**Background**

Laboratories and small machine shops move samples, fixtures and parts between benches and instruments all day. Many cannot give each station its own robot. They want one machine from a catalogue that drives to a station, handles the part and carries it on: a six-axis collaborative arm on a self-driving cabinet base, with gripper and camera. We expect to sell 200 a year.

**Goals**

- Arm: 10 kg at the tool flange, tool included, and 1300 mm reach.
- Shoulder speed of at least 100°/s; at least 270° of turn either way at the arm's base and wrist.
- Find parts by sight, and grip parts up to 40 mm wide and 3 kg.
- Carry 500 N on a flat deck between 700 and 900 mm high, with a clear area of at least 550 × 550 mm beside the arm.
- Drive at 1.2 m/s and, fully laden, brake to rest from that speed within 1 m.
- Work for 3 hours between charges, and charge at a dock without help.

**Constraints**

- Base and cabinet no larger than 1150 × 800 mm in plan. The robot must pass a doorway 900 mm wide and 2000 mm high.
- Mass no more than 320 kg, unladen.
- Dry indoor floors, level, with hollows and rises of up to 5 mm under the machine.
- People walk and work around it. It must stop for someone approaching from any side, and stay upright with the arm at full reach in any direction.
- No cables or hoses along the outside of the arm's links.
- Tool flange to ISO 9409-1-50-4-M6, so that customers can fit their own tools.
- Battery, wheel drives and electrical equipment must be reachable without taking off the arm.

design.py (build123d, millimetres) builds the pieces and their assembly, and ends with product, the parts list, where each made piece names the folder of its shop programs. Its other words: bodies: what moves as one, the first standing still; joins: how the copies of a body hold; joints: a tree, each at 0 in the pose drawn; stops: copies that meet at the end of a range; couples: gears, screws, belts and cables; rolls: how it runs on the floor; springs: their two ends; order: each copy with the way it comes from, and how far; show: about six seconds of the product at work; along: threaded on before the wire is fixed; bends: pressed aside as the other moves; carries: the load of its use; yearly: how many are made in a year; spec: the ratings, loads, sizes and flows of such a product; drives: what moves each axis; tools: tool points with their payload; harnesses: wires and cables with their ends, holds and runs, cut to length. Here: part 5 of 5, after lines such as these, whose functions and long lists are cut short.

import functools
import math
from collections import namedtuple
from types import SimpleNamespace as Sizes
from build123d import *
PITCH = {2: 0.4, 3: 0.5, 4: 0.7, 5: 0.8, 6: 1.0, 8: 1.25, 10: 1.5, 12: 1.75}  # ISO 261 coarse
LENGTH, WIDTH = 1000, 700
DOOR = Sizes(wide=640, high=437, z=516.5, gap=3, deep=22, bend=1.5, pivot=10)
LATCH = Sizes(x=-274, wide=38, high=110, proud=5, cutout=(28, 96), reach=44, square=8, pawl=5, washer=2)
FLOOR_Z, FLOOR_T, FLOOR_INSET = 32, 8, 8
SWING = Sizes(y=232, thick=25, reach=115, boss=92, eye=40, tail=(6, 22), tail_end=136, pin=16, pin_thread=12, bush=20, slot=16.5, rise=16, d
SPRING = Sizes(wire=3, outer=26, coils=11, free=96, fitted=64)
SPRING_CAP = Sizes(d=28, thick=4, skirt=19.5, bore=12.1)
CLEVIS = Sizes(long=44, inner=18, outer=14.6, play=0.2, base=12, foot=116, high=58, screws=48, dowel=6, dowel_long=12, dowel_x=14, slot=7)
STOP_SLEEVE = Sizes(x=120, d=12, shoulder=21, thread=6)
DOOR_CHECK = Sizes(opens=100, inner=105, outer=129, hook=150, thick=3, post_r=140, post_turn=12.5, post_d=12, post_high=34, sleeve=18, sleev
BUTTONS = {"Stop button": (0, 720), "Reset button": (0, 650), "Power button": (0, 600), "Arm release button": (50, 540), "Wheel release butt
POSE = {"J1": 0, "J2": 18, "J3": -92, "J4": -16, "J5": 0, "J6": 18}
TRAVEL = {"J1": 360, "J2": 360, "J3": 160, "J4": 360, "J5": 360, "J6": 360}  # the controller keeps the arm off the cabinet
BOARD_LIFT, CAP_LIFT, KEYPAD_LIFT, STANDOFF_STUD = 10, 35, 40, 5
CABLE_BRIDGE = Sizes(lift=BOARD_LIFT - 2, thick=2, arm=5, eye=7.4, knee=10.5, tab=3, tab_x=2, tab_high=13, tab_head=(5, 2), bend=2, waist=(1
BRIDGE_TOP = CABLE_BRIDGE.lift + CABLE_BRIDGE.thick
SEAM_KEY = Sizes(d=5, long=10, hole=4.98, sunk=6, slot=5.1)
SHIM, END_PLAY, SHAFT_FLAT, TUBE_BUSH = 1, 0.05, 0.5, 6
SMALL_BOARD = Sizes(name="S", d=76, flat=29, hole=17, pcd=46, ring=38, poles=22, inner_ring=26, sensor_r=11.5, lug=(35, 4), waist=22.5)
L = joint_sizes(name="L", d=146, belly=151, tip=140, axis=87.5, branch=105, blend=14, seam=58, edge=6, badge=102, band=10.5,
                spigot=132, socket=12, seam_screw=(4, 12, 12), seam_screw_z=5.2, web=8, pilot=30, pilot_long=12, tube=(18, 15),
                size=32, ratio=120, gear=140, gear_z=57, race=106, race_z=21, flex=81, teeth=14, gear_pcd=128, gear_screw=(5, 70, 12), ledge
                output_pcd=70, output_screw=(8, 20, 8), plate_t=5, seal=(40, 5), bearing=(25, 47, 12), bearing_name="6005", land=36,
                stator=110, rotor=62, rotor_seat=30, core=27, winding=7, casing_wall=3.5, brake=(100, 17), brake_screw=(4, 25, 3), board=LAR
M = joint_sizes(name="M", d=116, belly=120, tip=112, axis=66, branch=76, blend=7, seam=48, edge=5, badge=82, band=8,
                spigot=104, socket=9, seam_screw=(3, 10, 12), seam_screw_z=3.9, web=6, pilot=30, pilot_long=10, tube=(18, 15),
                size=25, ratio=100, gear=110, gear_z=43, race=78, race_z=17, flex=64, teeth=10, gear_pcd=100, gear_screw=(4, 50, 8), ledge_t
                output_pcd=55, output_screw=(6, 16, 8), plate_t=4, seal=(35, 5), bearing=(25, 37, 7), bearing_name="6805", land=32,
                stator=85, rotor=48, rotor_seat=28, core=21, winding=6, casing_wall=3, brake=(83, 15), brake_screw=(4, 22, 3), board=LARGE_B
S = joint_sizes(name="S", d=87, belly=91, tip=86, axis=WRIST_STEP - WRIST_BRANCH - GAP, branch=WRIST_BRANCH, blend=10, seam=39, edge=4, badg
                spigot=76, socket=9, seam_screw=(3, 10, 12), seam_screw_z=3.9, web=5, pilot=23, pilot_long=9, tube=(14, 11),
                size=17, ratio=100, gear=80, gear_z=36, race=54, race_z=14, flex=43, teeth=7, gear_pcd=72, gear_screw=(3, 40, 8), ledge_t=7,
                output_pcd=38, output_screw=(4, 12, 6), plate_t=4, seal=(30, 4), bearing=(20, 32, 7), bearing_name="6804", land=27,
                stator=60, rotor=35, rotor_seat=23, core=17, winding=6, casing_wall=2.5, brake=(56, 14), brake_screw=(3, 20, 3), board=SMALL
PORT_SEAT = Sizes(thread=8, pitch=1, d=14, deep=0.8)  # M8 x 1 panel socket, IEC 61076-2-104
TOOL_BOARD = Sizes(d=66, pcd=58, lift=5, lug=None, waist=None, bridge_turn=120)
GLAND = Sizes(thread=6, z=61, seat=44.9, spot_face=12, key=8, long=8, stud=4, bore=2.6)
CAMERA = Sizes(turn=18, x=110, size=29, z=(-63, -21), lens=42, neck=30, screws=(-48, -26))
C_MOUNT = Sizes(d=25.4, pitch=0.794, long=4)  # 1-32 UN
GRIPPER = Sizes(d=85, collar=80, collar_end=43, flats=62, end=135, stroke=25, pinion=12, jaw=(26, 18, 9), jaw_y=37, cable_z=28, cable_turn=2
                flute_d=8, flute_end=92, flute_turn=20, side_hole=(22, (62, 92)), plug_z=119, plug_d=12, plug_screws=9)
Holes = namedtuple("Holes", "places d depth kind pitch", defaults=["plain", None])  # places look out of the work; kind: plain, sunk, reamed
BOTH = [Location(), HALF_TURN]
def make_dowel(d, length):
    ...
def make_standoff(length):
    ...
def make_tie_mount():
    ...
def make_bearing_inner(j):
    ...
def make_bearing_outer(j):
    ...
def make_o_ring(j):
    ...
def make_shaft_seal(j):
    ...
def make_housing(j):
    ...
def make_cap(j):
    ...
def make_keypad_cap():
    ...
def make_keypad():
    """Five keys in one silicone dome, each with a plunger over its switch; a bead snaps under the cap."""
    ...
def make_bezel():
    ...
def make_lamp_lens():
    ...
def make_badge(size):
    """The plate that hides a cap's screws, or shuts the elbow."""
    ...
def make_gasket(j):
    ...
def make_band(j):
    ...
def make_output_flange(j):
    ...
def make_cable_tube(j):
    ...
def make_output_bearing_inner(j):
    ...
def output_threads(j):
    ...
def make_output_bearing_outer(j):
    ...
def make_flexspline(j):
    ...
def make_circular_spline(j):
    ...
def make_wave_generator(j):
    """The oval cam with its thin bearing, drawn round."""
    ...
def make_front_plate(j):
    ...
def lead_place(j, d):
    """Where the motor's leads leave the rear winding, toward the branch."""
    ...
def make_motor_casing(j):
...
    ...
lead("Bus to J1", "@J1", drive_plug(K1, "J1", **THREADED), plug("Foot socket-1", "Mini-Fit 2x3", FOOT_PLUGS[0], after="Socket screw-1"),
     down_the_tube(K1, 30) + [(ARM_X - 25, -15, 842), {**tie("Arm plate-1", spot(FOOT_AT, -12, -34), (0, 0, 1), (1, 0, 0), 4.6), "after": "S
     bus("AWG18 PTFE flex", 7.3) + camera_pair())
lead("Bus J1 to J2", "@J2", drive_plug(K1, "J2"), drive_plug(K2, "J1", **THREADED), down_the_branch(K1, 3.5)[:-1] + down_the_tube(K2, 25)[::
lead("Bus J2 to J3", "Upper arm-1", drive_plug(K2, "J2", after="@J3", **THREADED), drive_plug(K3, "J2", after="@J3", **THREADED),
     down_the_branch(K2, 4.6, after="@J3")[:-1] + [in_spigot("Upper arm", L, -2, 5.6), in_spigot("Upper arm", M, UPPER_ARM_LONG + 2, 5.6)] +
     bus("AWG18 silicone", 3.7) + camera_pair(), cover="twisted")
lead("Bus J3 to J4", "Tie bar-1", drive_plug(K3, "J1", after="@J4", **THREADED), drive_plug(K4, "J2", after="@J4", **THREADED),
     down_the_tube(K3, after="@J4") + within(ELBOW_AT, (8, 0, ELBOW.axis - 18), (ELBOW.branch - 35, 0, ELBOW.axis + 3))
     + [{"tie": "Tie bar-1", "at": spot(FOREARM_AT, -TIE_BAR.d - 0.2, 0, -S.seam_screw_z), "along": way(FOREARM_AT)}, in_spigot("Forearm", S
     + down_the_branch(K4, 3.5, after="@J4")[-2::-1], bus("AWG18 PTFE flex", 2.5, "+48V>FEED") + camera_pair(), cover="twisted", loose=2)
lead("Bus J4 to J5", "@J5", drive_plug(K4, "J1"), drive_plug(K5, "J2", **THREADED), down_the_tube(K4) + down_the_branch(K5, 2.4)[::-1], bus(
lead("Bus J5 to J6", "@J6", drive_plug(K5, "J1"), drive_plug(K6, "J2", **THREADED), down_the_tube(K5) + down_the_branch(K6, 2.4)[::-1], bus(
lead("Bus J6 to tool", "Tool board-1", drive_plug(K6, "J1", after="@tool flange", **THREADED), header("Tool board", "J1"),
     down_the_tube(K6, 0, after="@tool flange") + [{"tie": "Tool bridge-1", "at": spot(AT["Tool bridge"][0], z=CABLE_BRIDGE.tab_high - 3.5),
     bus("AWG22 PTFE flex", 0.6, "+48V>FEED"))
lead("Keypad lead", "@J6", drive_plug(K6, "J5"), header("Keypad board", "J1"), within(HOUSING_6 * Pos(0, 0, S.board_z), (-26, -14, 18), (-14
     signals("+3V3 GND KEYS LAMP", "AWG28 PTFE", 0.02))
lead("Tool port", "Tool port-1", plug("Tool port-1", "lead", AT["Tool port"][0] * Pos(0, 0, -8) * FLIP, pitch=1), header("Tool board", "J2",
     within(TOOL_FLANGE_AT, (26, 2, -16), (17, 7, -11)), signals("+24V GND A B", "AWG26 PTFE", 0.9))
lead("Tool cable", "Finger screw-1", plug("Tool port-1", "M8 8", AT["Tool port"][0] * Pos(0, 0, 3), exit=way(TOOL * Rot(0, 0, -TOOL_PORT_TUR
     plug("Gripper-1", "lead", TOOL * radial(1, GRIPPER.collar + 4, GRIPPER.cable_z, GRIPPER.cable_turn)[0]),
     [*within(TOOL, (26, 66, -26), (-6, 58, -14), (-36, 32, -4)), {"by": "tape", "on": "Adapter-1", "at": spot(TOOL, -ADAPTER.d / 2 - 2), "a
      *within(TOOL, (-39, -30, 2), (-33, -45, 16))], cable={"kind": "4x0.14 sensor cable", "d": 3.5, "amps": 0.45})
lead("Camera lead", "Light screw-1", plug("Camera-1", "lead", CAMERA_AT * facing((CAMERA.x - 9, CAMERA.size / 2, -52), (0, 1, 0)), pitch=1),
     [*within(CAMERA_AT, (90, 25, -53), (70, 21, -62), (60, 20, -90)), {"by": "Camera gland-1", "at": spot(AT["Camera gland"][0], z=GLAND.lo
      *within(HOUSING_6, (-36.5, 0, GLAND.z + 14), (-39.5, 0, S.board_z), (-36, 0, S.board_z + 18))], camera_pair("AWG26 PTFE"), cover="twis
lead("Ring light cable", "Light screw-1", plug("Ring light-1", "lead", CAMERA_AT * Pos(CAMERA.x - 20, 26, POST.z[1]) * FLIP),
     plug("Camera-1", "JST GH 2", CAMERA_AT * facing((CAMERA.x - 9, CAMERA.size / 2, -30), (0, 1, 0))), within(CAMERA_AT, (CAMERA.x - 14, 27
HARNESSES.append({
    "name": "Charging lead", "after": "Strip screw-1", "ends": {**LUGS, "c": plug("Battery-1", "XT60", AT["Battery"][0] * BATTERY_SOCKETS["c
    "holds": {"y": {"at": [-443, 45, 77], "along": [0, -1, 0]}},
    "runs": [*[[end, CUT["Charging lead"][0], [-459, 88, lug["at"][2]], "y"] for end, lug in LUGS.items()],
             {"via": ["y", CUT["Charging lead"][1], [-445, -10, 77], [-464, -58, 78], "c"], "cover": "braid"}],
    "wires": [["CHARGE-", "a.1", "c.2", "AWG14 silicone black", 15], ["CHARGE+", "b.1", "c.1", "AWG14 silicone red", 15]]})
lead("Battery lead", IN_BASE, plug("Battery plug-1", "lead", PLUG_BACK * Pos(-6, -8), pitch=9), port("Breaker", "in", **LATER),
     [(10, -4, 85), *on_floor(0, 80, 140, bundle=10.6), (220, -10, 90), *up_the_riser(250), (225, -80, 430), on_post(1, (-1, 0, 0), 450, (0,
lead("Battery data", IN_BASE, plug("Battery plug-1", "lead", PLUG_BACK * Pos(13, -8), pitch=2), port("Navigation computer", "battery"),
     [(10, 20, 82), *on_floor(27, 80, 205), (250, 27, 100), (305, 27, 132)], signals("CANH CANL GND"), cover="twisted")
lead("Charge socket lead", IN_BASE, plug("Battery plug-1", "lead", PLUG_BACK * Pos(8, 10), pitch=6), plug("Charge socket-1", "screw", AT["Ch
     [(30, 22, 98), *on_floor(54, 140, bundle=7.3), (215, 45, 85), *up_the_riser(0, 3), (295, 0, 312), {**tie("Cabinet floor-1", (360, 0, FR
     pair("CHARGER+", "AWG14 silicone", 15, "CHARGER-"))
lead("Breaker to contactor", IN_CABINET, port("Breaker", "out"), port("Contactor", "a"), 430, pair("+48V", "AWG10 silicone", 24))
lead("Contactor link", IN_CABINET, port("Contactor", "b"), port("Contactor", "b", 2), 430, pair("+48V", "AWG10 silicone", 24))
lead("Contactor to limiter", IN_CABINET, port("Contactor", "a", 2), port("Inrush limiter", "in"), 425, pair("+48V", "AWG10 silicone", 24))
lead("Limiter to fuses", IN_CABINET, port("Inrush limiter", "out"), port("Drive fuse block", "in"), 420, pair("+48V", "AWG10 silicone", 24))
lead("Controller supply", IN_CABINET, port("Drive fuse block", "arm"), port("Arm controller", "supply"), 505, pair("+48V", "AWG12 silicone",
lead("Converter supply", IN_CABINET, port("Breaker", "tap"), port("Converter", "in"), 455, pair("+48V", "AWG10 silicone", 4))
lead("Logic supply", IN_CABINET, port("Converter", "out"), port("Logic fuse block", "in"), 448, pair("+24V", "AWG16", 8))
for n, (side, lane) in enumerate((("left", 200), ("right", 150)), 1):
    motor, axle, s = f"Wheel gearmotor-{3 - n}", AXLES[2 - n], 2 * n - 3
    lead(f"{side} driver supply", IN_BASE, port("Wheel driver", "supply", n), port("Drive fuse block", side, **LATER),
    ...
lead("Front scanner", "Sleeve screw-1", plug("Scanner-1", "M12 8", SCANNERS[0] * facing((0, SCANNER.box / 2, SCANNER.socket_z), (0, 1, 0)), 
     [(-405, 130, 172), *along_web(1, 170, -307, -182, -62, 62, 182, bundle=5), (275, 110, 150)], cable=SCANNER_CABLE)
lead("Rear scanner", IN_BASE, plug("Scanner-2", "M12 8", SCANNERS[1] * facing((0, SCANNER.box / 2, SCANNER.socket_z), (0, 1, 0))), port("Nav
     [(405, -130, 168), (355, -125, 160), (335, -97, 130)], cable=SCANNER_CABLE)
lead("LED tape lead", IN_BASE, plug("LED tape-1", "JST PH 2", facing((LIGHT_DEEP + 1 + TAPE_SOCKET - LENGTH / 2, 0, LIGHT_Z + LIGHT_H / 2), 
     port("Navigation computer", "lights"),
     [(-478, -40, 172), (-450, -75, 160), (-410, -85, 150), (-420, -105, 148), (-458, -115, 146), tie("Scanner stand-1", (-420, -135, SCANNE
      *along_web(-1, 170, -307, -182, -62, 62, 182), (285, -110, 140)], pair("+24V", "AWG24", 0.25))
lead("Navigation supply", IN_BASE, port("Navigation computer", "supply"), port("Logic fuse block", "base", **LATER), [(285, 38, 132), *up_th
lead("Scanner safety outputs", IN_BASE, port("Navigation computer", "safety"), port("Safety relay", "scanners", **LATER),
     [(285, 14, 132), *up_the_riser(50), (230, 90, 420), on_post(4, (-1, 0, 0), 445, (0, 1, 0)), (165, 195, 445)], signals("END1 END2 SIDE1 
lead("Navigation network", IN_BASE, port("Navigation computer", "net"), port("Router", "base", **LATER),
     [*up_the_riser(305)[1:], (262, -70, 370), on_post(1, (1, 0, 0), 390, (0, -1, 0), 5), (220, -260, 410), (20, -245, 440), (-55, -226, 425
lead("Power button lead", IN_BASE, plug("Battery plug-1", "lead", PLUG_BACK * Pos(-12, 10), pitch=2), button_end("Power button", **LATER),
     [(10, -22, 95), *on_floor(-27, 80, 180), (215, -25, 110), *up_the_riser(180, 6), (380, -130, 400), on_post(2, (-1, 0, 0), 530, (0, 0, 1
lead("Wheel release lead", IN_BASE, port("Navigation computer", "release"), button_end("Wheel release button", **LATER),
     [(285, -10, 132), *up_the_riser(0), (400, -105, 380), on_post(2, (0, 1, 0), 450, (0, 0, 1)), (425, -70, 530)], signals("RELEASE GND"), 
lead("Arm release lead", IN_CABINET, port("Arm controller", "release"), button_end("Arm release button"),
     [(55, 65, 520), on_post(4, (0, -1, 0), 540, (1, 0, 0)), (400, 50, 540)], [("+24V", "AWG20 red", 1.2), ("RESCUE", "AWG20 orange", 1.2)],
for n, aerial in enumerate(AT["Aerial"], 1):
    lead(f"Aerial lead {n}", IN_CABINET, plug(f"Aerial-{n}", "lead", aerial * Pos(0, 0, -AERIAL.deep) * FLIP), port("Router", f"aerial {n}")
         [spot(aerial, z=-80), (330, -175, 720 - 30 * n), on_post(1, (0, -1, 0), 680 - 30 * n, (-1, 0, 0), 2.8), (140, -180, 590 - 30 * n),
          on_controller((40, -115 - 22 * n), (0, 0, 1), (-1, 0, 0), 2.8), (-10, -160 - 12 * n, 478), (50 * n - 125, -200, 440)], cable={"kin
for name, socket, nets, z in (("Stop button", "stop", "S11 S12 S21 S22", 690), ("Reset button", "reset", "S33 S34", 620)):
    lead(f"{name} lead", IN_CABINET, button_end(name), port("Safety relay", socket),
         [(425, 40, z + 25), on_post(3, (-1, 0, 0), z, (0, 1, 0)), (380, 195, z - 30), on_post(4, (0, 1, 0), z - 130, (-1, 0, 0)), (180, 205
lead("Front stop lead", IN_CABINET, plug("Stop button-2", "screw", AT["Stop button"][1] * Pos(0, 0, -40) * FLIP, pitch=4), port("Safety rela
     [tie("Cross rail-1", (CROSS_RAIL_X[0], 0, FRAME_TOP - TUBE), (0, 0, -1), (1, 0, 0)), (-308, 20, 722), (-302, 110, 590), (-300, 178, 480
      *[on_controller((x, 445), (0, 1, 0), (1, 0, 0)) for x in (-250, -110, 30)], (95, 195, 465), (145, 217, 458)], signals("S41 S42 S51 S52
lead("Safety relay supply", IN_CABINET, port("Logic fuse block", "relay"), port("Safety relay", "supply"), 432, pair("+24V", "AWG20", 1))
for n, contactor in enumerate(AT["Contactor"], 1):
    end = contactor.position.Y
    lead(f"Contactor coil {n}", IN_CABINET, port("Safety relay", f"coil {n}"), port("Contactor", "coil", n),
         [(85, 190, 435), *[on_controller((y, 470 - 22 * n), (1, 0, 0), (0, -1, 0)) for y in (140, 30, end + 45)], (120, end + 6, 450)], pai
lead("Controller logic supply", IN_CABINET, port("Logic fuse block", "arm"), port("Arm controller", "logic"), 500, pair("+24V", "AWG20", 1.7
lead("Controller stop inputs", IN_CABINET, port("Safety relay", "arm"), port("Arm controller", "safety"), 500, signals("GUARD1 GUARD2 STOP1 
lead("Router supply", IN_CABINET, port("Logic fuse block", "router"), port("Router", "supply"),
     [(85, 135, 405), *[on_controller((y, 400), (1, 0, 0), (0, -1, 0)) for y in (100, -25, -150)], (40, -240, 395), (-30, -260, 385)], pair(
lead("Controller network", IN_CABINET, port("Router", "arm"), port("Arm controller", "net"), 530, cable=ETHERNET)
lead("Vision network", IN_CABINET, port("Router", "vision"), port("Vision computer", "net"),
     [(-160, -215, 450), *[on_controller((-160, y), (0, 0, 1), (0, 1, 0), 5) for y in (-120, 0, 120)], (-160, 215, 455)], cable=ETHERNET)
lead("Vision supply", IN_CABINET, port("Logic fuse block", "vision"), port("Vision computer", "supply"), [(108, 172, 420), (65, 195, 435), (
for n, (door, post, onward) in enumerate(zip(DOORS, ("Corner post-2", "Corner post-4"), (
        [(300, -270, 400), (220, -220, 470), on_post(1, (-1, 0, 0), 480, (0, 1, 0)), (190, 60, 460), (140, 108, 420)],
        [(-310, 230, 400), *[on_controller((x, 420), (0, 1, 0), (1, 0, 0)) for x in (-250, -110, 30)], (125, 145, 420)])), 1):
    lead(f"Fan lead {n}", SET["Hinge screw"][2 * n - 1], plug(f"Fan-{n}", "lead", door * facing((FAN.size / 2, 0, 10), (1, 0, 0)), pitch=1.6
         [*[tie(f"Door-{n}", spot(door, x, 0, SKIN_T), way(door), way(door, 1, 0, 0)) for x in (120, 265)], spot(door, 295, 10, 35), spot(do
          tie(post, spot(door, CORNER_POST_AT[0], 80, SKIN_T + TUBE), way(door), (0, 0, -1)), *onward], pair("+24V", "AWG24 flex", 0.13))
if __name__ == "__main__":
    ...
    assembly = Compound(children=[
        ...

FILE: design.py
        *copies("Board standoff", make_standoff(BOARD_LIFT)),  # Board standoff
        *copies("Bridge standoff", make_standoff(CABLE_BRIDGE.lift)),  # Bridge standoff
        *copies("Cap standoff", make_standoff(CAP_LIFT - BRIDGE_TOP)),  # Cap standoff
        *copies("Cap L", make_cap(L)),  # Cap L
        *copies("Cap screw"),  # Cap screw
        *copies("Badge L", make_badge(L.badge)),  # Badge L
        *copies("Housing M", make_housing(M)),  # Housing M
        *copies("Motor casing M", make_motor_casing(M)),  # Motor casing M
        *copies("Stator M", make_stator(M)),  # Stator M
        *copies("Front plate M", make_front_plate(M)),  # Front plate M
        *copies("Output bearing outer M", make_output_bearing_outer(M)),  # Output bearing outer M
        *copies("Circular spline M", make_circular_spline(M)),  # Circular spline M
        *copies("Brake M", make_brake(M)),  # Brake M
        *copies("Output flange M", make_output_flange(M)),  # Output flange M
        *copies("Cable tube M", make_cable_tube(M)),  # Cable tube M
        *copies("Output bearing inner M", make_output_bearing_inner(M)),  # Output bearing inner M
        *copies("Flexspline M", make_flexspline(M)),  # Flexspline M
        *copies("Input shaft M", make_input_shaft(M)),  # Input shaft M
        *copies("Rotor M", make_rotor(M)),  # Rotor M
        *copies("Wave generator M", make_wave_generator(M)),  # Wave generator M
        *copies("Brake disc M", make_brake_disc(M)),  # Brake disc M
        *copies("Bearing inner M", make_bearing_inner(M)),  # Bearing inner M
        *copies("Bearing outer M", make_bearing_outer(M)),  # Bearing outer M
        *copies("Bearing shim M", make_bearing_shim(M)),  # Bearing shim M
        *copies("Shaft seal M", make_shaft_seal(M)),  # Shaft seal M
        *copies("Cap gasket M", make_gasket(M)),  # Cap gasket M
        *copies("Gear screw M"),  # Gear screw M
        *copies("Output screw M"),  # Output screw M
        *copies("Brake screw M"),  # Brake screw M
        *copies("Cap M", make_cap(M)),  # Cap M
        *copies("Badge M", make_badge(M.badge)),  # Badge M
        *copies("Housing S", make_housing(S)),  # Housing S
        *copies("End housing", make_end_housing()),  # End housing
        *copies("Motor casing S", make_motor_casing(S)),  # Motor casing S
        *copies("Stator S", make_stator(S)),  # Stator S
        *copies("Front plate S", make_front_plate(S)),  # Front plate S
        *copies("Output bearing outer S", make_output_bearing_outer(S)),  # Output bearing outer S
        *copies("Circular spline S", make_circular_spline(S)),  # Circular spline S
        *copies("Brake S", make_brake(S)),  # Brake S
        *copies("Output flange S", make_output_flange(S)),  # Output flange S
        *copies("Cable tube S", make_cable_tube(S)),  # Cable tube S
        *copies("Output bearing inner S", make_output_bearing_inner(S)),  # Output bearing inner S
        *copies("Flexspline S", make_flexspline(S)),  # Flexspline S
        *copies("Input shaft S", make_input_shaft(S)),  # Input shaft S
        *copies("Rotor S", make_rotor(S)),  # Rotor S
        *copies("Wave generator S", make_wave_generator(S)),  # Wave generator S
        *copies("Brake disc S", make_brake_disc(S)),  # Brake disc S
        *copies("Bearing inner S", make_bearing_inner(S)),  # Bearing inner S
        *copies("Bearing outer S", make_bearing_outer(S)),  # Bearing outer S
        *copies("Bearing shim S", make_bearing_shim(S)),  # Bearing shim S
        *copies("Tube bush S", make_tube_bush(S)),  # Tube bush S
        *copies("Shaft seal S", make_shaft_seal(S)),  # Shaft seal S
        *copies("O ring S", make_o_ring(S)),  # O ring S
        *copies("Motor encoder ring S", make_motor_encoder_ring(S)),  # Motor encoder ring S
        *copies("Output encoder ring S", make_output_encoder_ring(S)),  # Output encoder ring S
        *copies("Drive board S", make_drive_board(SMALL_BOARD)),  # Drive board S
        *copies("Cable bridge S", make_cable_bridge(SMALL_BOARD)),  # Cable bridge S
        *copies("Cap gasket S", make_gasket(S)),  # Cap gasket S
        *copies("Gear screw S"),  # Gear screw S
        *copies("Output screw S"),  # Output screw S
        *copies("Brake screw S"),  # Brake screw S
        *copies("Cap S", make_cap(S)),  # Cap S
        *copies("Badge S", make_badge(S.badge)),  # Badge S
        *copies("Keypad standoff", make_standoff(KEYPAD_LIFT - BRIDGE_TOP)),  # Keypad standoff
        *copies("Seam band L", make_band(L)),  # Seam band L
        *copies("Seam screw L"),  # Seam screw L
        *copies("Seam key", make_dowel(SEAM_KEY.d, SEAM_KEY.long)),  # Seam key
        *copies("Seam band M", make_band(M)),  # Seam band M
        *copies("Seam screw S"),  # Seam screw S
        *copies("Seam band S", make_band(S)),  # Seam band S
        *copies("Keypad board", make_keypad_board()),  # Keypad board
        *copies("Keypad cap", make_keypad_cap()),  # Keypad cap
        *copies("Keypad screw"),  # Keypad screw
        *copies("Keypad", make_keypad()),  # Keypad
        *copies("Bezel", make_bezel()),  # Bezel
        *copies("Lamp lens", make_lamp_lens()),  # Lamp lens
        *copies("Tool flange", make_tool_flange()),  # Tool flange
        *copies("Tool port", make_tool_port()),  # Tool port
        *copies("Tool standoff", make_standoff(TOOL_BOARD.lift)),  # Tool standoff
        *copies("Tool board", make_tool_board()),  # Tool board
        *copies("Tool bridge", make_cable_bridge(TOOL_BOARD)),  # Tool bridge
        *copies("Tool board screw"),  # Tool board screw
        *copies("Tool dowel", make_dowel(6, 12)),  # Tool dowel
        *copies("Adapter", make_adapter()),  # Adapter
        *copies("Camera gland", make_camera_gland()),  # Camera gland
        *copies("Camera bracket", make_camera_bracket()),  # Camera bracket
        *copies("Bracket screw"),  # Bracket screw
        *copies("Camera post", make_camera_post()),  # Camera post
        *copies("Camera", make_camera()),  # Camera
        *copies("Ring light", make_ring_light()),  # Ring light
        *copies("Gripper", make_gripper()),  # Gripper
        *copies("Lens", make_lens()),  # Lens
        *copies("Adapter screw"),  # Adapter screw
        *copies("Post screw"),  # Post screw
        *copies("Camera screw"),  # Camera screw
        *copies("Light screw"),  # Light screw
        *copies("Gripper screw"),  # Gripper screw
        *copies("Gripper pinion", make_gripper_pinion()),  # Gripper pinion
        *copies("Jaw", make_jaw()),  # Jaw
        *copies("Finger", make_finger()),  # Finger
        *copies("Finger pad", make_finger_pad()),  # Finger pad
        *copies("Finger screw"),  # Finger screw
        *copies("Tie mount", make_tie_mount()),  # Tie mount
    ])


# ================================================================ pieces
WHITE, GREY, BLACK_ANODISED = "#f1f1f1 paint", "#9a9a9a paint", "#38383a anodised aluminium"
CAST = "aluminium A356"
ALLOY, STEEL, SHEET = "aluminium 6061-T6", "mild steel S235", "steel DC01"


def threads(*groups):
    return [{"male": False, "d": h.d, "pitch": PITCH[h.d], "from": spot(p), "to": spot(p, z=-h.depth)} for h in groups for p in h.places]


def stud(d, z0, z1, pitch=None):
    return [{"male": True, "d": d, "pitch": pitch or PITCH[d], "from": [0, 0, z0], "to": [0, 0, z1]}]


def c_mount(male, x, long):
    return [{"male": male, "d": C_MOUNT.d, "pitch": C_MOUNT.pitch, "from": [x, 0, LENS_Z], "to": [x, 0, LENS_Z - long]}]


def made(material, finish, *names):
    return {name: {"folder": name.lower().replace(" ", "_"), "material": material, "finish": finish} for name in names}


def bought(name, material, grams, finish=None, **more):
    return {"bought": name, "material": material, "finish": finish or material, "grams": grams, **more}


def sized(*names):
    return [f"{name} {j.name}" for name in names for j in (L, M, S)]


# Rated: the motor's continuous torque x ratio x 0.75 (L 297, M 143, S 38), cut to the gear's permissible average torque (281, 140; S: its rating at full speed).
# With 10 kg at full reach, tool included, J2 holds 266 and J3 117 N m. The brakes hold 1.5 times that, and slip under the gears' repeated peak.
RATINGS = {  # N m at the joint, degrees a second; the motor's watts and N m, the brake's N m, the output bearing's tilting N m; grams of the bought parts
    "L": Sizes(rated=280, peak=430, speed=120, watts=830, motor=3.3, brake=3.5, tilt=580, grams=(820, 1060, 130, 870, 300, 1280, 430, 580, 45)),
    "M": Sizes(rated=140, peak=200, speed=180, watts=600, motor=1.9, brake=1.9, tilt=156, grams=(420, 440, 70, 430, 140, 640, 185, 350, 40)),
    "S": Sizes(rated=30, peak=70, speed=180, watts=160, motor=0.5, brake=0.6, tilt=64, grams=(200, 170, 25, 240, 45, 250, 70, 170, 20)),
}
PIECES = {
    **made(CAST, GREY, "Foot", "Housing L", "Housing M", "Upper arm"),
    **made(CAST, "#e4e4e4 paint", "Elbow", "Forearm", "Housing S", "End housing"),
    **made("ABS", "#efefef plastic", "Cap L", "Cap M", "Top cover", "Front shell", "Rear shell", "Side cover", "Shell cleat", "Shell hook"),
    **made("ABS", "#d2d2d2 plastic", "Badge L", "Badge M", "Elbow lid"),
    **made("ABS", "#969696 plastic", "Cap S", "Keypad cap"),
    **made("ABS", "#a8a8a8 plastic", "Badge S", "Bezel"),
    **made("ABS", "black plastic", "Scanner collar"),
    **made("silicone", "#1650b4 plastic", *sized("Seam band")),
    **made("silicone", "black rubber", "Keypad"),
    **made("foam", "#8c8c8c plastic", *sized("Cap gasket"), "Door buffer"),  # closed-cell EPDM
    **made("rubber NBR", "black rubber", "Finger pad"),
    **made("acrylic", "#3cb4e6 plastic", "Lamp lens", "Light guide"),
    **made("aluminium 7075-T6", "aluminium", *sized("Output flange")),
    **made(ALLOY, "aluminium", *sized("Motor casing", "Front plate"), "Tool flange", "Swing arm", "Pivot block", "Wheel hub", "Deck"),
    **made(ALLOY, BLACK_ANODISED, "Adapter", "Camera bracket", "Finger"),
    **made("aluminium 5052-H32", "aluminium", "Cable bridge L", "Cable bridge S", "Tool bridge", "Computer tray"),
    **made("aluminium 7075-T6", BLACK_ANODISED, "Camera post"),
    **made("alloy steel 42CrMo4", "steel", *sized("Input shaft")),
    **made("stainless steel 304", "stainless steel", *sized("Cable tube"), "Tie bar"),
    **made("free-cutting steel 11SMnPb30", "zinc steel", "Stop sleeve", "Spring cap"),
    **made("spring steel", "blackened steel", "Wheel spring"),
    **made("brass C360", "nickel", "Contact bush"),
    **made(STEEL, "#2c2c2e paint", "Chassis floor", "Web", "Caster bridge", "Chassis post", "Battery stop", "Scanner stand", "Side frame"),
    **made(STEEL, "#8a8a8a paint", "Top plate", "Riser pad", "Riser plate", "Riser wall", "Riser post"),
    **made(STEEL, WHITE, "Cabinet floor", *TUBES, "Sill bush", "Sub plate", "Rim", "Hinge block", "Door stop", "Door check", "Check post"),
    **made(SHEET, WHITE, "Side skin", "Front skin", "Rear skin", "Door"),
    **made("steel C45", "nickel", "Arm plate"),
    **made(STEEL, "zinc steel", "Latch pawl", "Tray", "Battery tray", "Ballast plate"),
    **made("PA12", WHITE, "Charging panel"),
    **made("copper", "#4a4a4a nickel", "Charging strip"),
    **made("FR4", "green plastic", "Drive board L", "Drive board S", "Keypad board", "Tool board"),
    **{name: {"bought": f"{standard} M{d}x{length}"} for name, (standard, d, length) in SCREWS.items()},
    "Side cover screw": {"bought": "ISO7380 M5x10", "finish": "blackened steel"},
    **{name: bought(u.bought, "aluminium" if u.screw else "PA6 V0", u.grams, u.finish) for name, u in UNITS.items()},
    **{name: bought(f"hex standoff M3 x {long}, male-female", "stainless steel 303", round(0.16 * long, 1), threads=stud(3, 0, -STANDOFF_STUD) + threads(Holes([Pos(0, 0, long)], 3, min(long - 0.3, 8))))
       for name, long in (("Board standoff", BOARD_LIFT), ("Bridge standoff", CABLE_BRIDGE.lift), ("Cap standoff", CAP_LIFT - BRIDGE_TOP), ("Keypad standoff", KEYPAD_LIFT - BRIDGE_TOP),
                          ("Tool standoff", TOOL_BOARD.lift))},
    **{name: bought("swivel castor 75 x 32, polyurethane, 200 kg", material, grams, finish)
       for name, material, grams, finish in (("Caster plate", "steel", 400, "zinc steel"), ("Caster fork", "steel", 400, "zinc steel"), ("Caster wheel", "PA6", 300, "#a01818 plastic"))},
    "Wheel gearmotor": bought("servo gearmotor 48 V 400 W, planetary gearbox 20:1, with encoder and brake", "steel", 3300, "dark grey paint"),
    "Gearmotor output": bought("servo gearmotor 48 V 400 W, planetary gearbox 20:1, with encoder and brake", "steel", 260, threads=threads(WHEEL_THREADS)),
    "Tyre": bought("tyre 160 x 46, polyurethane on a steel band", "polyurethane", 800, "#d9a514 plastic"),
    "Pivot bush": bought("sintered bronze bush 16 x 20 x 25", "bronze", 20),
    "Pivot screw": bought("shoulder screw ISO 7379 16 x 40, M12", "steel", 112, "blackened steel", threads=stud(SWING.pin_thread, -PIVOT_SHOULDER, -PIVOT_SHOULDER - CLEVIS.inner)),
    "Pivot dowel": {"bought": f"ISO2338 {CLEVIS.dowel}x{CLEVIS.dowel_long}"},
    "Battery plug": bought("blind-mate drawer connector, 2 x 50 A, 2 x 20 A and 6 signal contacts in a floating insert, with leads", "PBT-GF30 V0", 70, "black plastic"),
    "Deck seal": bought("self-adhesive closed-cell EPDM foam tape 6 x 4", "foam", 10, "#c8c8c8 plastic"),
    "Check sleeve": bought("rubber sleeve 12 x 18 x 12, 60 Shore A", "rubber EPDM", 2, "black rubber"),
    "Fan filter": bought("dust screen 120 x 120 x 3", "PA6", 15, "black plastic"),
    "Hinge screw": bought("shoulder screw ISO 7379 6 x 4, M5", "steel", 4, threads=stud(5, -4, -13.5)),
    "Hinge washer": {"bought": "NYLON M6"},
    "Foot dowel": {"bought": "ISO2338 8x20"},
    "Tool dowel": {"bought": "ISO2338 6x12"},
    "Seam key": {"bought": f"ISO2338 {SEAM_KEY.d}x{SEAM_KEY.long}"},
    "DIN rail": bought("top-hat rail EN 60715 35 x 7.5", "steel", 170, "zinc steel"),
    "LED tape": bought("LED tape 24 V 6 W, cyan, self-adhesive, with a two-pin socket", "silicone", 15, "white plastic"),
    "Tie mount": bought("self-adhesive cable tie mount 19 x 19", "PA6", 1, "white plastic"),
    "Grommet": bought("rubber grommet 60", "rubber", 6, "black rubber"),
    "Lead grommet": bought("rubber grommet, sleeve type, for a 7.5 hole", "rubber", 0.1, "black rubber"),
    "Insert": {"bought": "INSERT M5x10"},
    "Scanner": bought("safety laser scanner 24 V 10 W", "aluminium", 780, "black paint"),
    "Scanner window": bought("safety laser scanner 24 V 10 W", "PC", 20, "#701414 plastic"),
    "Stop button": bought("emergency stop button 22 mm, 2 NC, 24 V 2 A, with panel clamp", "PA6", 70, "red plastic"),
    "Reset button": bought("reset push button 22 mm, 1 NO, 24 V 2 A, with panel clamp", "PA6", 40, "blue plastic"),
    "Power button": bought("latching power push button 22 mm, 1 NO, 60 V 1 A, with panel clamp", "PA6", 40, "light grey plastic"),
    "Arm release button": bought("hold-to-run push button 22 mm, 1 NO, 24 V 3 A, with panel clamp", "PA6", 40, "yellow plastic"),
    "Wheel release button": bought("latching push button 22 mm, 1 NO, 24 V 2 A, with panel clamp", "PA6", 40, "black plastic"),
    "Charge socket": bought("round panel socket for a hand charger, 2 poles, 60 V 25 A, with cap, screw terminals and panel clamp", "PA6 V0", 35, "black plastic"),
    "Aerial": bought("WLAN stub antenna 2.4 and 5 GHz with coax lead and panel clamp", "ASA", 40, "black plastic"),
    "Latch": bought("flush swing-handle latch 110 x 38 with clamp", "zinc", 150, "black paint"),
    "Latch spindle": bought("flush swing-handle latch 110 x 38 with clamp", "steel", 20, "zinc steel", threads=threads(PAWL_THREAD)),
    "Pawl washer": bought("thick washer DIN 7349 5.3 x 15 x 2", "steel", 2.4, "zinc steel"),
    "Rivet nut": bought("blind rivet nut M5, knurled, flush head", "steel", 1.6, "zinc steel", threads=threads(RIVET_NUT_THREAD), set=True),
    "Fan": bought("fan 120 x 25, 24 V 3 W, with M4 inserts", "PBT-GF30", 160, "black plastic", threads=threads(FAN_THREADS)),
    **{name: bought("bulkhead socket 48 V 20 A with cover and locking lever", material, grams, finish)
       for name, material, grams, finish in (("Foot socket", "zinc", 60, "#c4c4c0 paint"), ("Socket cover", "zinc", 11, "#c4c4c0 paint"), ("Socket lever", "stainless steel 304", 8, "stainless steel"))},
    "Tool port": bought("panel socket M8 x 1, 8 pins, 30 V 1.5 A, with leads", "brass", 4, "nickel", threads=stud(PORT_SEAT.thread, 0, -8, PORT_SEAT.pitch)),
    "Camera": bought("industrial camera 29 x 29 x 42, C-mount, single-pair Ethernet with power on the pair, 24 V 3 W, with lead and light output",
                     "aluminium", 110, BLACK_ANODISED, threads=threads(CAMERA_THREADS) + c_mount(False, CAMERA.x, C_MOUNT.long + 2)),
    "Camera gland": bought("cable gland M6 with a two-hole seal", "brass", 3, "nickel", threads=stud(GLAND.thread, 0, -GLAND.stud)),
    "Lens": bought("C-mount lens 12 mm", "aluminium", 120, BLACK_ANODISED, threads=c_mount(True, 0, C_MOUNT.long)),
    "Ring light": bought("LED ring light 120, 24 V 6 W", "aluminium", 260, BLACK_ANODISED),
    **{name: bought("electric parallel gripper 24 V, 140 N, 50 mm stroke, servo with brake, rack and pinion", material, grams, BLACK_ANODISED, **more)
       for name, material, grams, more in (("Gripper", "aluminium", 900, {}), ("Gripper pinion", "steel", 8, {}), ("Jaw", "steel", 50, {"threads": threads(JAW_THREADS)}))},
}
for j in (L, M, S):
    r = RATINGS[j.name]
    gear = f"strain wave reducer size {j.size}, {j.ratio}:1, with crossed roller output bearing for {r.tilt} N m of tilt"
    motor, brake = f"frameless servo motor {j.stator} x {j.core} mm, 48 V {r.watts} W, {r.motor} N m continuous", f"spring-applied brake {r.brake} N m, 24 V 8 W"
    parts = [(p, gear) for p in ("Output bearing outer", "Output bearing inner", "Flexspline", "Circular spline", "Wave generator")]
    for (piece, name), grams in zip(parts + [("Stator", motor), ("Rotor", motor), ("Brake", brake), ("Brake disc", brake)], r.grams):
        PIECES[f"{piece} {j.name}"] = bought(name, "steel", grams, {"Stator": "copper", "Brake": "blackened steel"}.get(piece))
    PIECES[f"Output bearing inner {j.name}"]["threads"] = threads(output_threads(j))
    PIECES[f"Brake {j.name}"]["threads"] = threads(brake_threads(j))
    PIECES[f"Bearing inner {j.name}"] = PIECES[f"Bearing outer {j.name}"] = {"bought": f"BEARING {j.bearing_name}"}
    PIECES[f"Shaft seal {j.name}"] = bought(f"shaft seal {j.bearing[0]} x {j.seal[0]} x {j.seal[1]}", "rubber NBR", 3, "black rubber")
    PIECES[f"Bearing shim {j.name}"] = bought(f"shim ring {j.land} x {j.bearing[1]} x {SHIM}, from a set in steps of {END_PLAY}", "steel", round(0.006 * (j.bearing[1]**2 - j.land**2)))
for j in (L, S):
    PIECES[f"Tube bush {j.name}"] = bought(f"plain bush {j.tube[0]} x {j.tube[0] + 2} x {TUBE_BUSH}, PTFE on a steel back", "steel", 2)
    PIECES[f"O ring {j.name}"] = {"bought": f"ORING {j.pilot - 4}x2"}
    PIECES[f"Motor encoder ring {j.name}"] = bought(f"magnetic encoder ring {j.board.ring}, N42SH, {j.board.poles} poles on its face, on a non-magnetic hub", "stainless steel 303", j.board.ring, "blackened steel")
    PIECES[f"Output encoder ring {j.name}"] = bought(f"absolute magnetic encoder ring {j.board.inner_ring}, N42SH, diametral", "steel", j.board.inner_ring // 2, "blackened steel")


# ================================================================ joints, drives and joins
def hinge(name, on, moves, place, axis=None, **more):
    return {"name": name, "type": "hinge", "on": on, "moves": moves, "at": spot(place), "axis": axis or way(place), **more}


def joined(how, first, *others):
    return [[first, other, how] for other in others]

def paired(how, first, second):
    return [[a, b, how] for a, b in zip(SET[first], SET[second])]


LINKS = ["base", "shoulder", "upper arm", "forearm", "wrist 1", "wrist 2", "hand"]
AXES, COUPLES, DRIVES, STOPS, SPRINGS, JOINS = [], [], [], [], [], []
for k, on, moves in zip(JOINTS, LINKS, LINKS[1:]):
    r, part = RATINGS[k.size.name], lambda piece: SET[k.name, piece][0]
    axis = way(k.housing, z=-1 if k.name in ("J4", "J5") else 1)
    AXES += [hinge(k.name, on, moves, k.housing * Pos(0, 0, k.size.axis), axis, range=[-TRAVEL[k.name] - POSE[k.name], TRAVEL[k.name] - POSE[k.name]]),
             hinge(f"{k.name} rotor", k.housing_link, f"{k.name} rotor", k.housing * Pos(0, 0, k.size.core_z), axis)]
    COUPLES.append({"follows": f"{k.name} rotor", "drive": k.name, "ratio": k.size.ratio * (1 if k.housing_link == moves else -1), "between": [part("Wave generator"), part("Flexspline")], "unit": True})
    DRIVES.append({"joint": k.name, "by": [part("Stator"), part("Rotor")], "rated": r.rated, "peak": r.peak, "speed": r.speed, "brake": True})
    JOINS += joined("press", part("Input shaft"), part("Wave generator"), part("Motor encoder ring"), part("Tube bush"), *SET[k.name, "Bearing inner"])
    JOINS += joined("press", part("Front plate"), part("Bearing outer"), part("Shaft seal")) + joined("press", part("Motor casing"), part("Lead grommet"))
    JOINS += joined("glue", part("Stator"), part("Motor casing")) + joined("glue", part("Input shaft"), part("Rotor"))
    JOINS += joined("press", part("Cable tube"), part("Output flange"), part("Output encoder ring")) + joined("glue", part("Cap gasket"), part("Housing"))
    if k.name != "J6":
        JOINS += joined("glue", part("Badge"), part("Cap"))  # adhesive film


def swing_to(face, travel, stop_d):
    """The angle at which a face of a swing arm's tail meets the rim of a stop."""
    x, z = SWING.reach + STOP_SLEEVE.x + stop_d / 2, face + travel
    return round(math.degrees(math.atan2(z, x) - math.asin(face / math.hypot(x, z))), 2)


SWING_RISE, SWING_DROP = swing_to(-SWING.tail[0], SWING.rise, SPRING_CAP.skirt), swing_to(SWING.tail[1], SWING.drop, STOP_SLEEVE.shoulder)
for n, (side, axle, arm, spring) in enumerate(zip(SIDES, AXLES, SWING_ARMS, AT["Wheel spring"]), 1):
    SPRINGS.append({"copy": f"Wheel spring-{n}", "from": [f"{side} swing arm", spot(spring)], "to": ["base", spot(spring, z=SPRING.fitted)]})
    AXES += [hinge(f"{side} suspension", "base", f"{side} swing arm", arm * Pos(-SWING.reach, 0, SWING.thick / 2), range=[-SWING_RISE, SWING_DROP], holds_by="load"),
             hinge(f"{side} wheel", f"{side} swing arm", f"{side} wheel", axle * Pos(0, 0, HUB_FACE), [0, 1, 0])]
    STOPS += [{"joint": f"{side} suspension", "at": at, "between": [f"Swing arm-{n}", f"{stop}-{n}"]} for at, stop in ((-SWING_RISE, "Spring cap"), (SWING_DROP, "Stop sleeve"))]
    DRIVES.append({"joint": f"{side} wheel", "by": [f"Wheel gearmotor-{n}", f"Gearmotor output-{n}"], "rated": 24, "peak": 60, "speed": 1000, "brake": True})
for n, caster in enumerate(CASTERS, 1):
    AXES += [hinge(f"caster swivel {n}", "base", f"caster fork {n}", caster * Pos(0, 0, CASTER_PLATE_Z - 5)),
             hinge(f"caster wheel {n}", f"caster fork {n}", f"caster wheel {n}", AT["Caster wheel"][n - 1])]
for n, door in enumerate(DOORS, 1):
    AXES += [hinge(f"door {n}", "base", f"door {n}", door * Pos(DOOR_PIVOT_X, 0, DOOR.pivot), [0, 0, 1], range=[0, DOOR_CHECK.opens], after={f"latch {n}": 90}, holds_by=[f"Latch pawl-{n}", f"Door stop-{n}"]),
             hinge(f"latch {n}", f"door {n}", f"pawl {n}", door * Pos(LATCH.x, 0, DOOR.pivot), range=[0, 90], holds_by=[f"Latch-{n}", f"Latch spindle-{n}"])]
    STOPS += [{"joint": f"door {n}", "at": 0, "between": [f"Door-{n}", f"Door buffer-{n}"]},
              {"joint": f"door {n}", "at": DOOR_CHECK.opens, "between": [f"Door check-{2 * n}", f"Check post-{2 * n}"]}]
    JOINS += joined("weld", f"Door-{n}", *SET[n, "Door check"]) + joined("weld", "Cabinet floor-1", f"Check post-{2 * n - 1}") + joined("weld", f"Side rail-{n}", f"Check post-{2 * n}")
    JOINS += joined("weld", f"Side skin-{n}", *SET["Hinge block"][2 * n - 2:2 * n], *SET["Corner post"][2 * n - 2:2 * n]) + joined("weld", f"Corner post-{2 * n - 1}", f"Door stop-{n}")
    JOINS += joined("weld", f"Side rail-{n}", *SET["Corner post"][2 * n - 2:2 * n], *SET["Cross rail"][1:]) + joined("press", f"Check sleeve-{n}", f"Check post-{2 * n - 1}")
RACK_RATIO = math.pi * GRIPPER.pinion / 360
GRIP_TURN = math.floor(GRIPPER.stroke / RACK_RATIO)
AXES.append(hinge("gripper", "hand", "gripper pinion", TOOL * Pos(0, 0, RACK.z), way(TOOL, z=-1), range=[0, GRIP_TURN]))
DRIVES.append({"joint": "gripper", "by": ["Gripper-1", "Gripper pinion-1"], "rated": 1.7, "peak": 2, "speed": 480, "brake": True})
for n, turn in enumerate(BOTH, 1):
    AXES.append({"name": f"finger {n}", "type": "slide", "on": "hand", "moves": f"finger {n}", "at": spot(TOOL * turn, 0, GRIPPER.jaw_y, GRIPPER.end), "axis": way(TOOL * turn, 0, -1, 0), "range": [0, GRIPPER.stroke]})
    COUPLES.append({"follows": f"finger {n}", "drive": "gripper", "ratio": RACK_RATIO, "between": [f"Jaw-{n}", "Gripper pinion-1"], "unit": True})
RAIL_UNITS = [copy for name, u in UNITS.items() if not u.screw for copy in SET[name]]
REAR_FITTINGS = [copy for name in (*BUTTONS, "Charge socket", "Aerial") for copy in SET[name] if copy != "Stop button-2"]
# Welds are MAG fillets; the skins are stitch welded from inside. ABS is solvent cemented. Screws go in with medium threadlocker.
JOINS += [
    *joined("weld", "Chassis floor-1", *SET["Web"], *SET["Caster bridge"], *SET["Side frame"], "Battery stop-1"),
    *paired("weld", "Caster bridge", "Chassis post"),
    *[[f"{piece}-{n + 1}", f"{host}-{n // 2 + 1}", "weld"] for piece, host in (("Riser post", "Riser wall"), ("Sill bush", "Sill rail")) for n in range(4)],
    *joined("weld", "Riser wall-1", "Riser wall-2"),
    *joined("weld", "Top plate-1", *SET["Riser pad"]), *joined("weld", "Riser plate-1", *SET["Riser wall"], *SET["Riser post"]),
    *joined("weld", "Cabinet floor-1", *SET["Sill rail"], *SET["Corner post"], *SET["Side skin"], "Front skin-1", "Rear skin-1"),
    *joined("weld", "Sill rail-1", *SET["Arm post"][:2]), *joined("weld", "Sill rail-2", *SET["Arm post"][2:]), *joined("weld", "Sub plate-1", *SET["Arm post"], "Cross rail-3"),
    *joined("weld", "Cross rail-1", "Corner post-1", "Corner post-4"), *joined("weld", "Rim-1", *SET["Side skin"], "Front skin-1", "Rear skin-1"),
    *joined("glue", "Top cover-1", *SET["Scanner collar"]), *joined("glue", "Light guide-1", "Front shell-1", "LED tape-1"),
    *joined("glue", "Front shell-1", *SET["Shell cleat"][:2], *SET["Shell hook"][:2]), *joined("glue", "Rear shell-1", *SET["Shell cleat"][2:], *SET["Shell hook"][2:]),
    *paired("press", "Insert", "Shell cleat"),  # knurled, and melted in
    *paired("glue", "Door buffer", "Door stop"), *paired("glue", "Deck seal", "Deck"),
    *joined("press", "Chassis floor-1", *SET["Pivot dowel"]),
    *paired("press", "Pivot bush", "Swing arm"), *paired("glue", "Tyre", "Wheel hub"), *paired("clamp", "Latch", "Door"), *paired("glue", "Finger pad", "Finger"),
    *[[copy, "DIN rail-1", "snap"] for copy in RAIL_UNITS], *joined("clamp", "Rear skin-1", *REAR_FITTINGS), *joined("clamp", "Front skin-1", "Stop button-2"),
    *joined("press", "Arm plate-1", *SET["Foot dowel"]), *joined("press", "Tool flange-1", "Tool dowel-1"), *joined("press", "Forearm-1", "Tie bar-1"),
    *[[nut, f"{rail}-{n // 2 + 1}", "crimp"] for rail in ("Sill rail", "Cross rail") for n, nut in enumerate(SET[rail, "Rivet nut"])],  # set by their own fold
    *[[mount, host, "glue"] for mount, host in MOUNTS.items()],
    *joined("glue", "Elbow-1", "Elbow lid-1"), *joined("glue", "Keypad cap-1", "Bezel-1", *SET["Lamp lens"]), *joined("snap", "Keypad-1", "Keypad cap-1"),
]
SEAM_SEATS = ["Foot-1", "Housing L-1", "Elbow-1", "Housing S-2", "End housing-1", "Tool flange-1", "Housing L-2", "Housing M-1", "Elbow-1", "Housing S-1"]
JOINS += [[SET[name, "Seam band"][0], seat, "press"] for name, seat in zip(SEAMS, SEAM_SEATS)]  # stretched into a groove between two castings
SPIGOTS = [SET[k.name, "Output flange"][0] for k in JOINTS] + 2 * ["Upper arm-1"] + 2 * ["Forearm-1"]
JOINS += [[SET[name, "Seam key"][0], spigot, "press"] for name, spigot in zip(SEAMS, SPIGOTS)]


# ================================================================ order of assembly
ABOVE, BELOW = [0, 0, 1], [0, 0, -1]


def put(what, source=None, travel=60):
    names = [name for item in (what if isinstance(what, list) else [what]) for name in SET.get(item, [item])]
    return {"put": names, **({"from": source, "travel": travel} if source else {})}


def place_of(copy):
    piece, _, number = copy.rpartition("-")
    return AT[piece][int(number) - 1]


def drive_in(*tags, travel=40):
    """One step for all the screws of a set that point the same way."""
    batches = {}
    for tag in tags:
        for copy in SET[tag]:
            batches.setdefault((tag, *way(place_of(copy))), []).append(copy)
    return [put(names, list(key[1:]), travel) for key, names in batches.items()]


def group(name, *steps_):
    return {"group": name, "steps": list(steps_)}


def stretched_on(tag):
    return {**put(tag), "in_place": "opened"}


def stuck_on(*hosts, through_door=False):
    """The tie mounts of these pieces, brought in from above or through the nearer door."""
    batches = {}
    for mount, host in MOUNTS.items():
        if host.startswith(hosts):
            x, y, z = spot(place_of(mount), z=30)
            onward = [[(math.copysign(290, x) - x) * (abs(x) > 240), 0, max(360, min(700, z)) - z], [0, math.copysign(450, y), 0]] if through_door else [[0, 0, 250]]
            path = [way(place_of(mount), z=30)] + [move for move in onward if any(move)]
            batches.setdefault(str(path), {"put": [], "path": path})["put"].append(mount)
    return list(batches.values())


def joint_steps(k):
    """A joint is built on the bench: motor and gear from the mouth, brake, encoders and board from behind."""
    front, rear, far, of = way(k.housing, z=-1), way(k.housing), k.size.top, lambda *pieces: [(k.name, p) for p in pieces]
    bearings = [list(rings) for rings in zip(SET[k.name, "Bearing inner"], SET[k.name, "Bearing outer"])]
    return [
        group(f"{k.name} shaft", put(of("Input shaft")), put(of("Tube bush"), rear, 20), put(of("Rotor"), front, 80), put(bearings[0], front, 50), put(bearings[1], rear, 50)),
        group(f"{k.name} front plate", put(of("Front plate")), put(of("Shaft seal"), front, 20)),
        group(f"{k.name} motor", put(of("Motor casing")), put(of("Lead grommet"), way(k.housing * lead_place(k.size, 1)), 20), put(of("Stator"), front, 70),
              put(of("Bearing shim"), front, 80), put(f"@{k.name} shaft", front, 110), put(f"@{k.name} front plate", front, 50)),
        group(f"{k.name} output", put(of("Output flange")), stretched_on(of("O ring")), put(of("Cable tube"), rear, 40), *drive_in(*of("Seam key"))),
        group(k.name, put(of("Housing")), put(f"@{k.name} motor", front, far),
              put(of("Output bearing outer", "Output bearing inner", "Flexspline", "Circular spline", "Wave generator"), front, 80), *drive_in(*of("Gear screw"), travel=100),
              put(f"@{k.name} output", front, far), *drive_in(*of("Output screw")),
              put(of("Brake", "Brake disc"), rear, 80), *drive_in(*of("Brake screw"), travel=80),
              put(of("Motor encoder ring"), rear), put(of("Output encoder ring"), rear),
              put(of("Board standoff"), rear), put(of("Drive board"), rear), put(of("Bridge standoff"), rear), put(of("Cable bridge"), rear), put(of("Cap standoff"), rear), put(of("Cap gasket"), rear, 100)),
    ]


def plug_in(what, seam, direction=1):
    """A spigot and a socket go together, and the ring of screws follows."""
    return [put(what, way(SEAMS[seam].face, z=direction), 40), *drive_in((seam, "Seam screw"), travel=20)]


def drive_unit_steps(n, side, axle):
    return [group(f"{side} wheel", put(f"Wheel hub-{n}"), put(f"Tyre-{n}", way(axle))),
            group(f"{side} drive", put(f"Swing arm-{n}"), put(f"Pivot bush-{n}", way(axle)), put([f"Wheel gearmotor-{n}", f"Gearmotor output-{n}"], way(axle, z=-1)),
                  *drive_in((side, "Gearmotor screw"), travel=210), put(f"Pivot block-{n}", BELOW), put(f"Pivot screw-{n}", way(axle), 80),
                  put(f"Stop sleeve-{n}", BELOW, 110), put(f"Wheel spring-{n}", ABOVE, 80), put(f"Spring cap-{n}", ABOVE), put(f"Stop screw-{n}", ABOVE),
                  put(f"@{side} wheel", way(axle)), *drive_in((side, "Wheel screw"), travel=70)),
            {"put": [f"@{side} drive"], "path": [[0, 0, CLEVIS.dowel_long - FLOOR_T + 0.3], way(axle, z=320)]}]


def door_steps(n, door):
    outside, inside = way(door, z=-1), way(door)
    return [group(f"door {n}", put(f"Door-{n}"), put((n, "Door check"), inside), put([f"Latch-{n}", f"Latch spindle-{n}"], outside), put(f"Fan filter-{n}", inside), put(f"Fan-{n}", inside),
                  *drive_in((n, "Fan screw")), *stuck_on(f"Door-{n}")),
            {**put(f"@door {n}", outside, 220), "turn": {"at": spot(door, DOOR_PIVOT_X, 0, DOOR.pivot), "axis": ABOVE, "angle": 70}}, put(SET["Hinge washer"][2 * n - 2:2 * n], inside, 30),
            *[{"put": [copy], "path": [way(place_of(copy), z=40), way(door, z=45), [0, 0, 500]]} for copy in SET["Hinge screw"][2 * n - 2:2 * n]],
            *[{"put": [f"{piece}-{n}"], "path": [way(door, z=30), [0, 0, 320]]} for piece in ("Latch pawl", "Pawl washer", "Pawl screw")]]


def cap_steps(k):
    return [put((k.name, "Cap"), way(k.housing), 100), *drive_in((k.name, "Cap screw")), put((k.name, "Badge"), way(k.housing), 20)]


ORDER = [
    put("Chassis floor"), put("Caster bridge", ABOVE, 100), put("Chassis post", ABOVE), put(["Web", "Battery stop"], ABOVE, 160), put("Side frame", ABOVE, 170),
    *[{"put": SET[tag], "path": [[50, 0, 0], [0, 0, 80]]} for tag in ("Battery plug", "plug screws")],
    put("Scanner stand", ABOVE), *drive_in("Stand screw"), *stuck_on("Web", "Chassis floor", "Scanner stand"), put("Pivot dowel", ABOVE, 160),
    *[step for n, (side, axle) in enumerate(zip(SIDES, AXLES), 1) for step in drive_unit_steps(n, side, axle)], *drive_in("Pivot block screw", travel=170), *drive_in("Sleeve screw"),
    *[put([f"Caster plate-{n}", f"Caster fork-{n}", f"Caster wheel-{n}"], BELOW, 110) for n in range(1, 5)], *drive_in("Caster screw", travel=110),
    *[put([f"Scanner-{n}", f"Scanner window-{n}"], ABOVE, 80) for n in (1, 2)], put("Wheel driver", ABOVE, 160), *stuck_on("Wheel driver"),
    group("battery", put("Battery tray"), put("Battery", ABOVE), *drive_in("Battery screw", travel=140)), put("@battery", [-1, 0, 0], 450),
    group("computer", put("Computer tray"), put("Navigation computer", ABOVE), *drive_in("computer screws", travel=70)), put("@computer", [1, 0, 0], 250),
    *[{"put": SET[tag], "path": [[0, 0, 25], [60 * end, 0, 0]]} for tag, end in (("Battery tray screw", -1), ("Computer tray screw", 1))],
    *[{"put": SET[side, "driver screws"], "path": [[0, 12 * side, 0], [0, 0, 150]]} for side in (-1, 1)], *drive_in("scanner screws", travel=130),
    group("charging panel", put("Charging panel"), put("Charging strip", [-1, 0, 0]), *drive_in("Contact bush", "Strip screw")), put("@charging panel", [-1, 0, 0]), *drive_in("Panel screw"),
    group("top plate", put("Top plate"), put("Riser pad", ABOVE)), put("@top plate", ABOVE, 80), *drive_in("Top plate screw", travel=80),
    group("top cover", put("Top cover"), put("Scanner collar", ABOVE)), put("@top cover", ABOVE, 80),
    group("front shell", put("Front shell"), put("Light guide", [-1, 0, 0], 170), put(["LED tape", *SET["Shell cleat"][:2], *SET["Shell hook"][:2]], BELOW, 170),
          put(SET["Insert"][:2], ABOVE, 170)),
    group("rear shell", put("Rear shell"), put(SET["Shell cleat"][2:] + SET["Shell hook"][2:], BELOW, 170), put(SET["Insert"][2:], ABOVE, 170)),
    put("@front shell", [-1, 0, 0], 520), put("@rear shell", [1, 0, 0], 520),
    put("Side cover-1", [0, -1, 0]), put("Side cover-2", [0, 1, 0]), *drive_in("Shell screw", "Side cover screw", "Hood screw", travel=70),
    group("riser", put("Riser plate"), put("Riser post", ABOVE), put("Riser wall-1", [0, -1, 0], 260), put("Riser wall-2", [0, 1, 0], 260)),
    put("@riser", ABOVE), *drive_in("Riser screw", travel=90),
    *[group(f"sill {n}", put(f"Sill rail-{n}"), put(SET["Sill bush"][2 * n - 2:2 * n], ABOVE)) for n in (1, 2)],
    group("cabinet", put("Cabinet floor"), put("@sill 1", ABOVE), put("@sill 2", ABOVE), put("Arm post", ABOVE), put("Sub plate", ABOVE), put("Corner post", ABOVE, 530), put("Side rail", ABOVE), put("Cross rail", ABOVE),
          put("Door stop-1", [0, -1, 0]), put("Door stop-2", [0, 1, 0]),
          put(SET["Check post"][:2], [0, -1, 0]), put(SET["Check post"][2:], [0, 1, 0]), put("Side skin-1", [0, -1, 0]), put("Side skin-2", [0, 1, 0]),
          *[put(copy, way(place_of(copy)), 30) for copy in SET["Hinge block"]],
          put("Front skin", [-1, 0, 0], 160), put("Rear skin", [1, 0, 0], 160), put("Rim", ABOVE), put("Rivet nut", ABOVE, 170),
          {"put": SET["Ballast plate"], "path": [[0, 0, 45], [0, -660, 0]]}, *drive_in("Ballast screw"), put("Door buffer-1", [0, -1, 0]), put("Door buffer-2", [0, 1, 0])),
    put("@cabinet", ABOVE), *[{"put": [copy], "path": [[0, 0, 70], [0, 1.5 * place_of(copy).position.Y, 0]]} for copy in SET["Cabinet screw"]], stretched_on("Grommet"),
    *[{"put": [copy], "path": [way(place_of(copy), z=30), [0, place_of(copy).position.Y / 4, 0]]} for copy in SET["Check sleeve"]],
    *stuck_on("Arm post", "Corner post", "Cross rail", "Cabinet floor", through_door=True),
    group("tray", put("Tray"), put("DIN rail", ABOVE), *drive_in("rail screws"), put(RAIL_UNITS, ABOVE),
          put(TRAY_UNITS, ABOVE, 110), *drive_in("tray units", travel=170), *stuck_on("Arm controller")),
    {"put": ["@tray"], "path": [[0, 0, 5], [0, -660, 0]]}, *drive_in("Tray screw", travel=170), put("Stop button-2", [-1, 0, 0]), *[put(copy, way(place_of(copy))) for copy in REAR_FITTINGS],
    *[step for n, door in enumerate(DOORS, 1) for step in door_steps(n, door)],
    group("deck", put("Deck"), {**put("Deck seal"), "in_place": "wound"}), put("@deck", ABOVE), *drive_in("Deck screw"), put("Arm plate", ABOVE), *drive_in("Arm plate screw"), put("Foot dowel", ABOVE),
    *stuck_on("Arm plate"), put("Foot", ABOVE), *drive_in("Foot screw", travel=110), put("foot connector", [1, 0, 0]), *drive_in("Socket screw"),
    *[step for k in JOINTS for step in joint_steps(k)],
    group("tool flange", put("Tool flange"), put("Tool standoff", way(TOOL_FLANGE_AT)), *[put(piece, way(TOOL_FLANGE_AT)) for piece in ("Tool board", "tool bridge standoffs", "Tool bridge")],
          *drive_in("Tool board screw", "Tool port")),
    group("upper arm", put("Upper arm"), *drive_in(("upper arm root", "Seam key"), ("upper arm tip", "Seam key"))),  # its cable is fixed in it on the bench
    group("forearm", put("Forearm"), *drive_in(("forearm root", "Seam key"), ("forearm tip", "Seam key"), "Tie bar", travel=90)),
    *plug_in("@J1", "J1"), *plug_in("@J2", "J2"), *plug_in("@upper arm", "upper arm root"), *plug_in("@J3", "upper arm tip", -1), *plug_in("Elbow", "J3", -1),
    *plug_in("@forearm", "forearm root"), *plug_in("@J4", "forearm tip", -1), *plug_in("@J5", "J4", -1), *plug_in("@J6", "J5", -1), *plug_in("@tool flange", "J6", -1),
    *[step for k in JOINTS[:5] for step in cap_steps(k)], put("Elbow lid", way(ELBOW_AT)),
    *[stretched_on((name, "Seam band")) for name in SEAMS],
    put("Tool dowel", way(TOOL)), put("Adapter", way(TOOL)), *drive_in("Adapter screw"), put(["Gripper", "Gripper pinion", "Jaw"], way(TOOL)), *drive_in("Gripper screw", travel=60),
    put("Finger", way(TOOL)), *drive_in("Finger screw", travel=60), put("Finger pad", way(TOOL)),
    *drive_in("Camera gland"), put("Camera bracket", way(CAMERA_AT * BRACKET_SEAT)), *drive_in("Bracket screw"),

    group("camera", put("Camera post"), put("Camera", way(CAMERA_AT, 1, 0, 0)), *drive_in("Camera screw")), put("@camera", way(CAMERA_AT, 1, 0, 0)), *drive_in("Post screw", travel=60),
    put("Lens", way(CAMERA_AT), 210), put("Ring light", way(CAMERA_AT), 150), *drive_in("Light screw", travel=150),
    put("Keypad board", way(HOUSING_6)), put("Keypad cap", way(HOUSING_6), 100), *drive_in("Keypad screw"), *[put(piece, way(HOUSING_6)) for piece in ("Lamp lens", "Keypad", "Bezel")],
]


product = {
    "name": "Mobile manipulator: six-axis 10 kg cobot on a self-driving cabinet base",
    "yearly": 200,
    "pieces": PIECES,
    "bodies": BODIES,
    "joins": JOINS,
    "joints": AXES,
    "stops": STOPS,
    "springs": SPRINGS,
    "couples": COUPLES,
    "drives": DRIVES,
    "tools": [{"on": "Tool flange-1", "at": spot(TOOL), "payload_kg": 10}],
    "rolls": {"along": [-1, 0, 0], "wheels": [[f"{side} wheel", f"Tyre-{n}"] for n, side in enumerate(SIDES, 1)] + [[f"caster wheel {n}", f"Caster wheel-{n}"] for n in range(1, 5)]},
    "bends": [[sleeve, check] for sleeve, check in zip(SET["Check sleeve"], SET["Door check"][::2])],
    "harnesses": HARNESSES,
    "order": ORDER,
    "show": [
        {"move": {"roll": 400}, "seconds": 1.2},
        {"move": {"J1": 100, "J2": -48, "J3": -8, "J4": 56, "J5": 25, "J6": 60}, "seconds": 1.5},
        {"move": {"gripper": 200}, "seconds": 0.5},
        {"move": {"J1": 50, "J2": -25, "J3": -20, "J4": 45, "J5": 0, "J6": 10}, "seconds": 0.8},
        {"move": {"J1": 20, "J2": -38, "J3": -31, "J4": 69, "J6": -20}, "seconds": 0.7},
        {"move": {"gripper": 0}, "seconds": 0.5},
        {"move": {"J1": 0, "J2": 0, "J3": 0, "J4": 0, "J6": 0, "roll": 0}, "seconds": 1.4},
    ],
    "carries": [{"on": ["Deck-1"], "newtons": 500}],
    "spec": {"grams": 296000, "size": [None, WIDTH, 1825], "volts": 48, "mates": [["Tool flange-1", "PCD 50"], ["Foot-1", "PCD 170"]]},
}
